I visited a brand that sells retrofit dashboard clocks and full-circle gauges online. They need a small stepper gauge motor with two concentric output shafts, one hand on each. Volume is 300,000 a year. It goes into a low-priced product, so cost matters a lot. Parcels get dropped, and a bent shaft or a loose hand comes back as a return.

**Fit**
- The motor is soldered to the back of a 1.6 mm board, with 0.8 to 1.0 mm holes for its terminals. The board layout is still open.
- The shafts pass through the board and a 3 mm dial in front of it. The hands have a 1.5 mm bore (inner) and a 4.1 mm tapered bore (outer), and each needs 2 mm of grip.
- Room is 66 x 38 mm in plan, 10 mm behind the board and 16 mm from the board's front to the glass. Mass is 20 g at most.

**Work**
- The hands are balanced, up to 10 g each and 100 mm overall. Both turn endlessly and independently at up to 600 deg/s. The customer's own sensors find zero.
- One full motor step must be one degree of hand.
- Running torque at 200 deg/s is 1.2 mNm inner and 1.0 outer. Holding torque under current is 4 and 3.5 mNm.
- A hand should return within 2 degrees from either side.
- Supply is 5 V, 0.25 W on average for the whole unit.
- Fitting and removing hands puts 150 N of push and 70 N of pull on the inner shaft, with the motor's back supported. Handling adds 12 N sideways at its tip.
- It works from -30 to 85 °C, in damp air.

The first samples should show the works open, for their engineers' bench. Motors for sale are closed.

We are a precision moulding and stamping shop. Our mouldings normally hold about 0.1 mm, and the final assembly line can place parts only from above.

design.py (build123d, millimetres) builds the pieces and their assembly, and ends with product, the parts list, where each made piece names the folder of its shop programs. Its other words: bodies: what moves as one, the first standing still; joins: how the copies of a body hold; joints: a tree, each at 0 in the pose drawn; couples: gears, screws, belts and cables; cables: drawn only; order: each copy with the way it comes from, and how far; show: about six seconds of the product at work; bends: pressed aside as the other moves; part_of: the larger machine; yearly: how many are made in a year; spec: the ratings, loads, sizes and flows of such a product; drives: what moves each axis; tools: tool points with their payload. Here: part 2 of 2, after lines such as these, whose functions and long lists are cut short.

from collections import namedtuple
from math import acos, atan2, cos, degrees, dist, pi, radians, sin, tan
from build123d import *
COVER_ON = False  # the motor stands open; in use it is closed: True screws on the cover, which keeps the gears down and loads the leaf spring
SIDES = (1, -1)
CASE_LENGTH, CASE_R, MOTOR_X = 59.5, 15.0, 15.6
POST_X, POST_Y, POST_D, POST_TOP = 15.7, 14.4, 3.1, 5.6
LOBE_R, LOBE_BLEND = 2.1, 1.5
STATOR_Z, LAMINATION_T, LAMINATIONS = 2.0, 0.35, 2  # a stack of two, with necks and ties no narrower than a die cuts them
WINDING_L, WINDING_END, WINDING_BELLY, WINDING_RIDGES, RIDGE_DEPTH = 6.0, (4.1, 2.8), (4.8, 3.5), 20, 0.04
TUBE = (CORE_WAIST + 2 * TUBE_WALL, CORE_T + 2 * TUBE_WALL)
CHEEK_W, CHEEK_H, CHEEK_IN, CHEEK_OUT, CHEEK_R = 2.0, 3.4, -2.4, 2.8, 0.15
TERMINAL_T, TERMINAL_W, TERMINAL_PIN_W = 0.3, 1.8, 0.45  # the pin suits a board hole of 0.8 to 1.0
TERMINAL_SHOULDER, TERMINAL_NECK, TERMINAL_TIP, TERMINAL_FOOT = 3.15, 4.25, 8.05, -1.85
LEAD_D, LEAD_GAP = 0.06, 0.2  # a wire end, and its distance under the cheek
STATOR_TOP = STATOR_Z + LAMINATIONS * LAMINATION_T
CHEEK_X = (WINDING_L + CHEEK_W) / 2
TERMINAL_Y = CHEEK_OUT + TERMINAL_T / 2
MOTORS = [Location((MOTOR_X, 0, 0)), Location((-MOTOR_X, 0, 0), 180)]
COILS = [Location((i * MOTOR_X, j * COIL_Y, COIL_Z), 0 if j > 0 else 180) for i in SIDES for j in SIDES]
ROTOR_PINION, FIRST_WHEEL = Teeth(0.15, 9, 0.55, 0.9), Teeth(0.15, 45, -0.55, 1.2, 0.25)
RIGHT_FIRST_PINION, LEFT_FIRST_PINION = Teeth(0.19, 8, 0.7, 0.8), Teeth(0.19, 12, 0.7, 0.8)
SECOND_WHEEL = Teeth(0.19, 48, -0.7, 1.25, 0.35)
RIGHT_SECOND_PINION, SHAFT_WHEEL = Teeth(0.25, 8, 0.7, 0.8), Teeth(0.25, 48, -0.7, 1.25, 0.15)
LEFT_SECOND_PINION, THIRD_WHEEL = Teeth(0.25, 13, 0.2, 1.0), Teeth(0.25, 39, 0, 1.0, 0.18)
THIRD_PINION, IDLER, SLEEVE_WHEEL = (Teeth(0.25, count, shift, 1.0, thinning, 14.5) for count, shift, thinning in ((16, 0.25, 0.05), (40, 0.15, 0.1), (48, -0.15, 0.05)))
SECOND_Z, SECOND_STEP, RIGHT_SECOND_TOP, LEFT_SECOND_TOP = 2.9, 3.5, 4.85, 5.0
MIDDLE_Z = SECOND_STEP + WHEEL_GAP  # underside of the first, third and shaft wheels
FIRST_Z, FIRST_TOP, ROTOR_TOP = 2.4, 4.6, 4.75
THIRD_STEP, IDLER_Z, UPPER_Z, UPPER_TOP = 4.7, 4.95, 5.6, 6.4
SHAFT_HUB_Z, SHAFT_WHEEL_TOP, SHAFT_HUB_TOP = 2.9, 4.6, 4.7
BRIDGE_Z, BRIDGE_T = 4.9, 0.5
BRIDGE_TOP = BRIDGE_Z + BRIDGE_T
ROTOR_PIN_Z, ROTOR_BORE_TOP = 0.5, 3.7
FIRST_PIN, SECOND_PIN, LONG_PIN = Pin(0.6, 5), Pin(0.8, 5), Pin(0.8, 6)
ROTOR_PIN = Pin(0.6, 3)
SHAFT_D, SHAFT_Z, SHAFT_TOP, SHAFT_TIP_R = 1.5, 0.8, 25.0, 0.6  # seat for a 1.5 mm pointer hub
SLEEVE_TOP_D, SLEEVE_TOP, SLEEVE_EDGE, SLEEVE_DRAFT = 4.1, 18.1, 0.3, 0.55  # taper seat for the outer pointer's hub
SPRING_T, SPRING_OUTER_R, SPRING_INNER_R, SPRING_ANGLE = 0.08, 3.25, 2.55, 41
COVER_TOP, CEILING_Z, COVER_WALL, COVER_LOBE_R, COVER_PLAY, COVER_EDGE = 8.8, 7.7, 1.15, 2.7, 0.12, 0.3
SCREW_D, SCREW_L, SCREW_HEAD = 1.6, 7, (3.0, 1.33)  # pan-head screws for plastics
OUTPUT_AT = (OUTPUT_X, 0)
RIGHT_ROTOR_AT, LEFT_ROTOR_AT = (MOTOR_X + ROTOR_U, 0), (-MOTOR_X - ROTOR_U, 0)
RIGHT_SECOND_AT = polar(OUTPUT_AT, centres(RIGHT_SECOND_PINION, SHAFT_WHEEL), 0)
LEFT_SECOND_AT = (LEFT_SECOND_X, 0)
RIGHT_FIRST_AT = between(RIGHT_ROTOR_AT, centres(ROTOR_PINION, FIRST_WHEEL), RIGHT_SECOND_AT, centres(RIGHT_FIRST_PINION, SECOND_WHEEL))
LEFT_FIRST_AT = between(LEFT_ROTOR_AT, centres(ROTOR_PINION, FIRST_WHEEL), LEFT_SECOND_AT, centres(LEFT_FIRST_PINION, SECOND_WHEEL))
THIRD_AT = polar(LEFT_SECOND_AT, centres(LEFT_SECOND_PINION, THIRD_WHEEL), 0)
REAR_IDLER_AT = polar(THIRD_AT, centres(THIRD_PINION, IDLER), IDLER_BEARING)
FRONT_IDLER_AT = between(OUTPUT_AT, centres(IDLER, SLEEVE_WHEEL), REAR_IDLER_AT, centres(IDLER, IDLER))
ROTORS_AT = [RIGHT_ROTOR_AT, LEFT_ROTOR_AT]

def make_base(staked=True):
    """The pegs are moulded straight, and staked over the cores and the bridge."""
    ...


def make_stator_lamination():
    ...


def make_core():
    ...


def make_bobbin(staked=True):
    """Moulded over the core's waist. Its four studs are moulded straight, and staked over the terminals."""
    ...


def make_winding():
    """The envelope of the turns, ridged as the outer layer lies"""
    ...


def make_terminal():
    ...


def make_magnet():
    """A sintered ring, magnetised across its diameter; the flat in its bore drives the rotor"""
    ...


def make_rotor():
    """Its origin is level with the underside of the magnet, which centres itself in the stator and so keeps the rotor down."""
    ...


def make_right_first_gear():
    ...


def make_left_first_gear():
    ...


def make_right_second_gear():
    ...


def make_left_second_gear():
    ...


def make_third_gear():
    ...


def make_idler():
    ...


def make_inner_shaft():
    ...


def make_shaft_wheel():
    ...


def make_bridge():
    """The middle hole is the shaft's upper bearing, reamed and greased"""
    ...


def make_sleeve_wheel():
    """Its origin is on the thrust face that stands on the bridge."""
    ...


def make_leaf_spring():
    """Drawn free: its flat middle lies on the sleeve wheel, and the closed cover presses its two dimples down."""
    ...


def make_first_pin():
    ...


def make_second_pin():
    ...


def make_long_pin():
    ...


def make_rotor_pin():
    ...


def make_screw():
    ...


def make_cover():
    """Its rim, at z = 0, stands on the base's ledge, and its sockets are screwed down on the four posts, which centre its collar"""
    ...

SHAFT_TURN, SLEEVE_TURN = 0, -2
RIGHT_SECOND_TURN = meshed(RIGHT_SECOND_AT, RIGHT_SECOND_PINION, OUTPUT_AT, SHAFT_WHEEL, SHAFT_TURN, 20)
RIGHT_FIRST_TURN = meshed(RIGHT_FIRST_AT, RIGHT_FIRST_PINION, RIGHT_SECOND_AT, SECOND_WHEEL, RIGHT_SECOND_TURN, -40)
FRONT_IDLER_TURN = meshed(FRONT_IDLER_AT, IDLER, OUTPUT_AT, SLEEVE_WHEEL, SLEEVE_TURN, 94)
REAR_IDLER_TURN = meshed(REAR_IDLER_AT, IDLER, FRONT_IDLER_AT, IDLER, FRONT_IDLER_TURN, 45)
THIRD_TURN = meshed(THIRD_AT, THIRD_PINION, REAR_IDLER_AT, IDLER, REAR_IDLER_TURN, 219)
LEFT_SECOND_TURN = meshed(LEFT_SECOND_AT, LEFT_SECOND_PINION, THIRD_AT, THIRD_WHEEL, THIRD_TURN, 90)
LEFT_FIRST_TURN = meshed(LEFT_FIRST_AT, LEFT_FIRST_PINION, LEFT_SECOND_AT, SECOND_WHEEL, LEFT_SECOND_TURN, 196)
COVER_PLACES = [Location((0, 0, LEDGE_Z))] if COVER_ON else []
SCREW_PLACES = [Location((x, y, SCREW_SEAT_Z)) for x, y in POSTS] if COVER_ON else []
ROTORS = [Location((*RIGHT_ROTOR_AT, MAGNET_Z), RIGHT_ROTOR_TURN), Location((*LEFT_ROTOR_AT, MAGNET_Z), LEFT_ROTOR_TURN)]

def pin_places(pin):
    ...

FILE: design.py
if __name__ == "__main__":
    lamination, core, bobbin, winding, terminal = make_stator_lamination(), make_core(), make_bobbin(), make_winding(), make_terminal()
    rotor, magnet, idler = make_rotor(), make_magnet(), make_idler()
    first_pin, second_pin, long_pin, rotor_pin = make_first_pin(), make_second_pin(), make_long_pin(), make_rotor_pin()
    assembly = Compound(children=[
        Location((0, 0, 0)) * make_base(),  # Base-1
        *[place * first_pin for place in pin_places(FIRST_PIN)],  # First pin
        *[place * second_pin for place in pin_places(SECOND_PIN)],  # Second pin
        *[place * long_pin for place in pin_places(LONG_PIN)],  # Long pin
        *[Pos(x, y, ROTOR_PIN_Z) * rotor_pin for x, y in ROTORS_AT],  # Rotor pin
        *[motor * Pos(0, 0, STATOR_Z + k * LAMINATION_T) * lamination for motor in MOTORS for k in range(LAMINATIONS)],  # Stator lamination
        *[coil * core for coil in COILS],  # Core
        *[coil * bobbin for coil in COILS],  # Bobbin
        *[coil * winding for coil in COILS],  # Winding
        *[coil * Pos(i * CHEEK_X, CHEEK_OUT, 0) * Location(Plane.ZX) * terminal for coil in COILS for i in SIDES],  # Terminal
        *[place * rotor for place in ROTORS],  # Rotor
        *[place * magnet for place in ROTORS],  # Rotor magnet
        Location((*RIGHT_FIRST_AT, FIRST_Z), RIGHT_FIRST_TURN) * make_right_first_gear(),  # Right first gear-1
        Location((*RIGHT_SECOND_AT, SECOND_Z), RIGHT_SECOND_TURN) * make_right_second_gear(),  # Right second gear-1
        Location((*OUTPUT_AT, SHAFT_HUB_Z), SHAFT_TURN) * make_shaft_wheel(),  # Shaft wheel-1
        Location((*OUTPUT_AT, SHAFT_Z), SHAFT_TURN) * make_inner_shaft(),  # Inner shaft-1
        Location((*OUTPUT_AT, BRIDGE_Z)) * make_bridge(),  # Bridge-1
        Location((*LEFT_FIRST_AT, FIRST_Z), LEFT_FIRST_TURN) * make_left_first_gear(),  # Left first gear-1
        Location((*LEFT_SECOND_AT, SECOND_Z), LEFT_SECOND_TURN) * make_left_second_gear(),  # Left second gear-1
        Location((*THIRD_AT, MIDDLE_Z), THIRD_TURN) * make_third_gear(),  # Third gear-1
        Location((*REAR_IDLER_AT, IDLER_Z), REAR_IDLER_TURN) * idler,  # Idler-1
        Location((*FRONT_IDLER_AT, IDLER_Z), FRONT_IDLER_TURN) * idler,  # Idler-2
        Location((*OUTPUT_AT, BRIDGE_TOP), SLEEVE_TURN) * make_sleeve_wheel(),  # Sleeve wheel-1
        Location((*OUTPUT_AT, UPPER_TOP), SPRING_ANGLE) * make_leaf_spring(),  # Leaf spring-1
        *[place * make_cover() for place in COVER_PLACES],  # Cover
        *[place * make_screw() for place in SCREW_PLACES],  # Cover screw
    ])


def made(name, material, finish, **more):
    return {name: {"folder": name.lower().replace(" ", "_"), "material": material, "finish": finish, **more}}


def dowel(name, pin):
    return {name: {"bought": f"ISO2338 {pin.d}x{pin.length}", "material": "stainless steel 303", "finish": "stainless steel"}}


def hinge(body, at, z, **more):
    return {"name": body, "type": "hinge", "on": "frame", "moves": body, "at": [*at, z], "axis": [0, 0, 1], **more}


def mesh(follower, its_teeth, its_copy, driver, driver_teeth, driver_copy):
    return {"follows": follower, "drive": driver, "ratio": -driver_teeth.count / its_teeth.count, "between": [its_copy, driver_copy]}


def lead(coil, side):
    """One end of a winding: down from the turns, under the cheek, to the terminal's tail."""
    under = -CHEEK_H / 2 - LEAD_GAP
    way = [((WINDING_L / 2 - LEAD_GAP, 0, -WINDING_END[1] / 2), (0, 1, -1)), ((WINDING_L / 2, TUBE[0] / 2, under), (1, 2, 0)),
           ((CHEEK_X - TERMINAL_PIN_W / 2, TERMINAL_Y, TERMINAL_FOOT - LEAD_GAP), (1, 1, 0))]
    turn = Location((0, 0, 0), coil.orientation)
    return {"d": LEAD_D, "finish": "copper", "through": [["frame", list((coil * Pos(side * x, y, z)).position), list((turn * Pos(side * u, v, w)).position)] for (x, y, z), (u, v, w) in way]}


def copies(name, count):
    return [f"{name}-{k + 1}" for k in range(count)]


def from_above(*names, travel=30):
    return {"put": list(names), "from": [0, 0, 1], "travel": travel}


def moulded_on(group, insert, moulding):
    """The insert stands in the mould and the plastic is shot round it; it comes from no side"""
    return {"group": group, "steps": [{"put": [insert]}, from_above(moulding)]}


def rotor_steps(k):
    return {"group": f"rotor {k}", "steps": [{"put": [f"Rotor magnet-{k}"]}, from_above(f"Rotor-{k}")]}


def coil_steps(k):
    """The bobbin is shot round the core, and comes from no side; the wire's ends are soldered after winding"""
    outward = [0, 1 if COILS[k - 1].position.Y > 0 else -1, 0]
    return {"group": f"coil {k}", "steps": [{"put": [f"Core-{k}"]}, from_above(f"Bobbin-{k}"),
                                            {"put": [f"Terminal-{2 * k - 1}", f"Terminal-{2 * k}"], "from": outward, "travel": 5},
                                            {"put": [f"Winding-{k}"], "in_place": "wound"}]}


PIN_COPIES = copies("First pin", 2) + copies("Second pin", 2) + copies("Long pin", 3) + copies("Rotor pin", 2)
BLACK, WHITE, NATURAL = "#1f2022 plastic", "#e3e9ee plastic", "#cdd2d2 plastic"
# Rated is the running torque at 200 deg/s, peak the torque that a shaft holds, both on 5 V and with the necks' share of the flux allowed for.
DRIVES = [{"joint": "inner shaft", "by": ["Stator lamination-2", "Rotor magnet-1"], "rated": 0.0012, "peak": 0.004, "speed": 600},
          {"joint": "outer shaft", "by": ["Stator lamination-4", "Rotor magnet-2"], "rated": 0.001, "peak": 0.0035, "speed": 600}]

product = {
    "name": "Dual-shaft gauge stepper motor",
    "yearly": 300000,
    "part_of": "clock or full-circle dial gauge",
    "pieces": {
        **made("Base", "PBT-GF30", BLACK, set=True),
        **(made("Cover", "PBT-GF30", BLACK) if COVER_ON else {}),
        **({"Cover screw": {"bought": f"TAPPING {SCREW_D}x{SCREW_L}", "finish": "blackened steel"}} if COVER_ON else {}),
        **made("Stator lamination", "electrical steel M270-35A", "steel"),
        **made("Core", "steel DC01", "steel"),
        **made("Bobbin", "PPS-GF40", "#c3e07f plastic", set=True),  # melts at 280 C, so its studs bear the soldering of the terminals
        **made("Terminal", "brass C260", "tin"),
        **made("Rotor", "PA6", "#2e2e2a plastic"),
        **made("Right first gear", "acetal (POM)", WHITE),
        **made("Left first gear", "acetal (POM)", WHITE),
        **made("Right second gear", "PA6", WHITE),
        **made("Left second gear", "PA6", WHITE),
        **made("Third gear", "acetal (POM)", NATURAL),
        **made("Idler", "acetal (POM)", NATURAL),
        **made("Shaft wheel", "acetal (POM)", NATURAL),
        **made("Sleeve wheel", "acetal (POM)", NATURAL),
        **made("Inner shaft", "stainless steel 420", "stainless steel"),
        **dowel("First pin", FIRST_PIN),
        **dowel("Second pin", SECOND_PIN),
        **dowel("Long pin", LONG_PIN),
        **dowel("Rotor pin", ROTOR_PIN),
        **made("Bridge", "stainless spring steel 301", "stainless steel"),
        **made("Leaf spring", "phosphor bronze", "phosphor bronze", flexible=True),
        "Winding": {"bought": "enamelled copper wire 0.036 mm, grade 1, wound to a stepper motor coil of 1330 turns, 265 ohm, 5 V", "material": "copper", "finish": "copper", "grams": 0.15},
        "Rotor magnet": {"bought": "sintered NdFeB ring magnet 2.3 x 1.5 x 1.2, N42SH, black coated, two poles", "finish": "#2e2e2a paint", "grams": 0.02},
    },
    "bodies": {
        "frame": ["Base-1"],
        "inner shaft": ["Inner shaft-1", "Shaft wheel-1"],
        "right second gear": ["Right second gear-1"],
        "right first gear": ["Right first gear-1"],
        "right rotor": ["Rotor-1", "Rotor magnet-1"],
        "outer shaft": ["Sleeve wheel-1", *([] if COVER_ON else ["Leaf spring-1"])],
        "front idler": ["Idler-2"],
        "rear idler": ["Idler-1"],
        "third gear": ["Third gear-1"],
        "left second gear": ["Left second gear-1"],
        "left first gear": ["Left first gear-1"],
        "left rotor": ["Rotor-2", "Rotor magnet-2"],
    },
    "joins": [
        *[[pin, "Base-1", "press"] for pin in PIN_COPIES],
        *[["Base-1", core, "stake"] for core in copies("Core", 4)],
        *[[f"Bobbin-{k}", f"Core-{k}", "overmould"] for k in (1, 2, 3, 4)],
        *[[f"Winding-{k}", f"Bobbin-{k}", "linked"] for k in (1, 2, 3, 4)],
        *[[f"Bobbin-{(k + 1) // 2}", f"Terminal-{k}", "stake"] for k in range(1, 9)],
        *[[f"Rotor-{k}", f"Rotor magnet-{k}", "glue"] for k in (1, 2)],
        ["Shaft wheel-1", "Inner shaft-1", "overmould"],
        ["Base-1", "Bridge-1", "stake"],
        *([] if COVER_ON else [["Leaf spring-1", "Sleeve wheel-1", "rests"]]),
    ],
    # Open, the leaf spring rides on its wheel. Closed, the cover bends it and holds it still, and the wheel slips under it.
    "bends": [["Leaf spring-1", "Cover-1"]] if COVER_ON else [],
    # With the cover off, the upper gears stay on their pins by their weight alone, so the motor must lie flat.
    "joints": [
        hinge("inner shaft", OUTPUT_AT, MIDDLE_Z),
        hinge("outer shaft", OUTPUT_AT, UPPER_TOP, lifts_off=not COVER_ON),
        hinge("right second gear", RIGHT_SECOND_AT, SECOND_STEP),
        hinge("right first gear", RIGHT_FIRST_AT, MIDDLE_Z, lifts_off=not COVER_ON),
        hinge("right rotor", RIGHT_ROTOR_AT, STATOR_TOP),
        hinge("front idler", FRONT_IDLER_AT, UPPER_Z, lifts_off=not COVER_ON),
        hinge("rear idler", REAR_IDLER_AT, UPPER_Z, lifts_off=not COVER_ON),
        hinge("third gear", THIRD_AT, THIRD_STEP),
        hinge("left second gear", LEFT_SECOND_AT, SECOND_STEP),
        hinge("left first gear", LEFT_FIRST_AT, MIDDLE_Z, lifts_off=not COVER_ON),
        hinge("left rotor", LEFT_ROTOR_AT, STATOR_TOP),
    ],
    "couples": [
        mesh("right second gear", RIGHT_SECOND_PINION, "Right second gear-1", "inner shaft", SHAFT_WHEEL, "Shaft wheel-1"),
        mesh("right first gear", RIGHT_FIRST_PINION, "Right first gear-1", "right second gear", SECOND_WHEEL, "Right second gear-1"),
        mesh("right rotor", ROTOR_PINION, "Rotor-1", "right first gear", FIRST_WHEEL, "Right first gear-1"),
        mesh("front idler", IDLER, "Idler-2", "outer shaft", SLEEVE_WHEEL, "Sleeve wheel-1"),
        mesh("rear idler", IDLER, "Idler-1", "front idler", IDLER, "Idler-2"),
        mesh("third gear", THIRD_PINION, "Third gear-1", "rear idler", IDLER, "Idler-1"),
        mesh("left second gear", LEFT_SECOND_PINION, "Left second gear-1", "third gear", THIRD_WHEEL, "Third gear-1"),
        mesh("left first gear", LEFT_FIRST_PINION, "Left first gear-1", "left second gear", SECOND_WHEEL, "Left second gear-1"),
        mesh("left rotor", ROTOR_PINION, "Rotor-2", "left first gear", FIRST_WHEEL, "Left first gear-1"),
    ],
    "drives": DRIVES,
    # Each shaft carries a balanced pointer of 10 g at most, which belongs to the gauge.
    "tools": [
        {"on": "Inner shaft-1", "at": [*OUTPUT_AT, SHAFT_TOP], "payload_kg": 0.01},
        {"on": "Sleeve wheel-1", "at": [*OUTPUT_AT, SLEEVE_TOP], "payload_kg": 0.01},
    ],
    # One rail: 5 V, 50 mA on average and 75 at most, from the host's board, which has an H-bridge for each coil (265 ohm, 19 mA).
    # Right motor: Winding-1 on Terminal-1 and -2, Winding-2 on Terminal-3 and -4.
    # Left motor: Winding-3 on Terminal-5 and -6, Winding-4 on Terminal-7 and -8.
    "cables": [lead(coil, side) for coil in COILS for side in SIDES],
    # The cores' pegs are staked once the coils are on; the bridge's are staked by a head that holds the shaft upright. Pins, journals, teeth and spring are greased
    "order": [
        {"put": ["Base-1"]},
        from_above(*PIN_COPIES),
        from_above("Stator lamination-1", "Stator lamination-3"),
        from_above("Stator lamination-2", "Stator lamination-4"),
        *[step for k in (1, 2, 3, 4) for step in (coil_steps(k), from_above(f"@coil {k}"))],
        *[step for k in (1, 2) for step in (rotor_steps(k), from_above(f"@rotor {k}"))],
        from_above("Right second gear-1", "Left second gear-1"),
        from_above("Right first gear-1", "Left first gear-1"),
        from_above("Third gear-1"),
        moulded_on("shaft", "Inner shaft-1", "Shaft wheel-1"),
        from_above("@shaft"),
        from_above("Bridge-1"),
        from_above("Sleeve wheel-1"),
        from_above("Idler-1"),
        from_above("Idler-2"),
        from_above("Leaf spring-1"),
        *([from_above("Cover-1"), from_above(*copies("Cover screw", 4))] if COVER_ON else []),
    ],
    "show": [
        {"move": {"inner shaft": 180}, "seconds": 1.5},
        {"move": {"outer shaft": -180}, "seconds": 1.5},
        {"move": {"inner shaft": 540, "outer shaft": 180}, "seconds": 1.5},
        {"move": {"inner shaft": 0, "outer shaft": 0}, "seconds": 1.5},
    ],
    # The forces are brief ones of fitting or pulling a pointer, with the motor closed and its base backed; the torques are those at which the rotors slip.
    "spec": {"size": [CASE_LENGTH, 2 * (POST_Y + (COVER_LOBE_R if COVER_ON else LOBE_R)), SHAFT_TOP], "grams": 15 if COVER_ON else 11, "volts": 5, "watts": 0.25,
             "loads": [{"on": "Inner shaft-1", "newtons": newtons, "way": way, "at": [*OUTPUT_AT, SHAFT_TOP]}
                       for newtons, way in ((150, [0, 0, -1]), (70, [0, 0, 1]), (12, [0, 1, 0]))]
                      + [{"joint": drive["joint"], "newton_metres": drive["peak"]} for drive in DRIVES]},
}
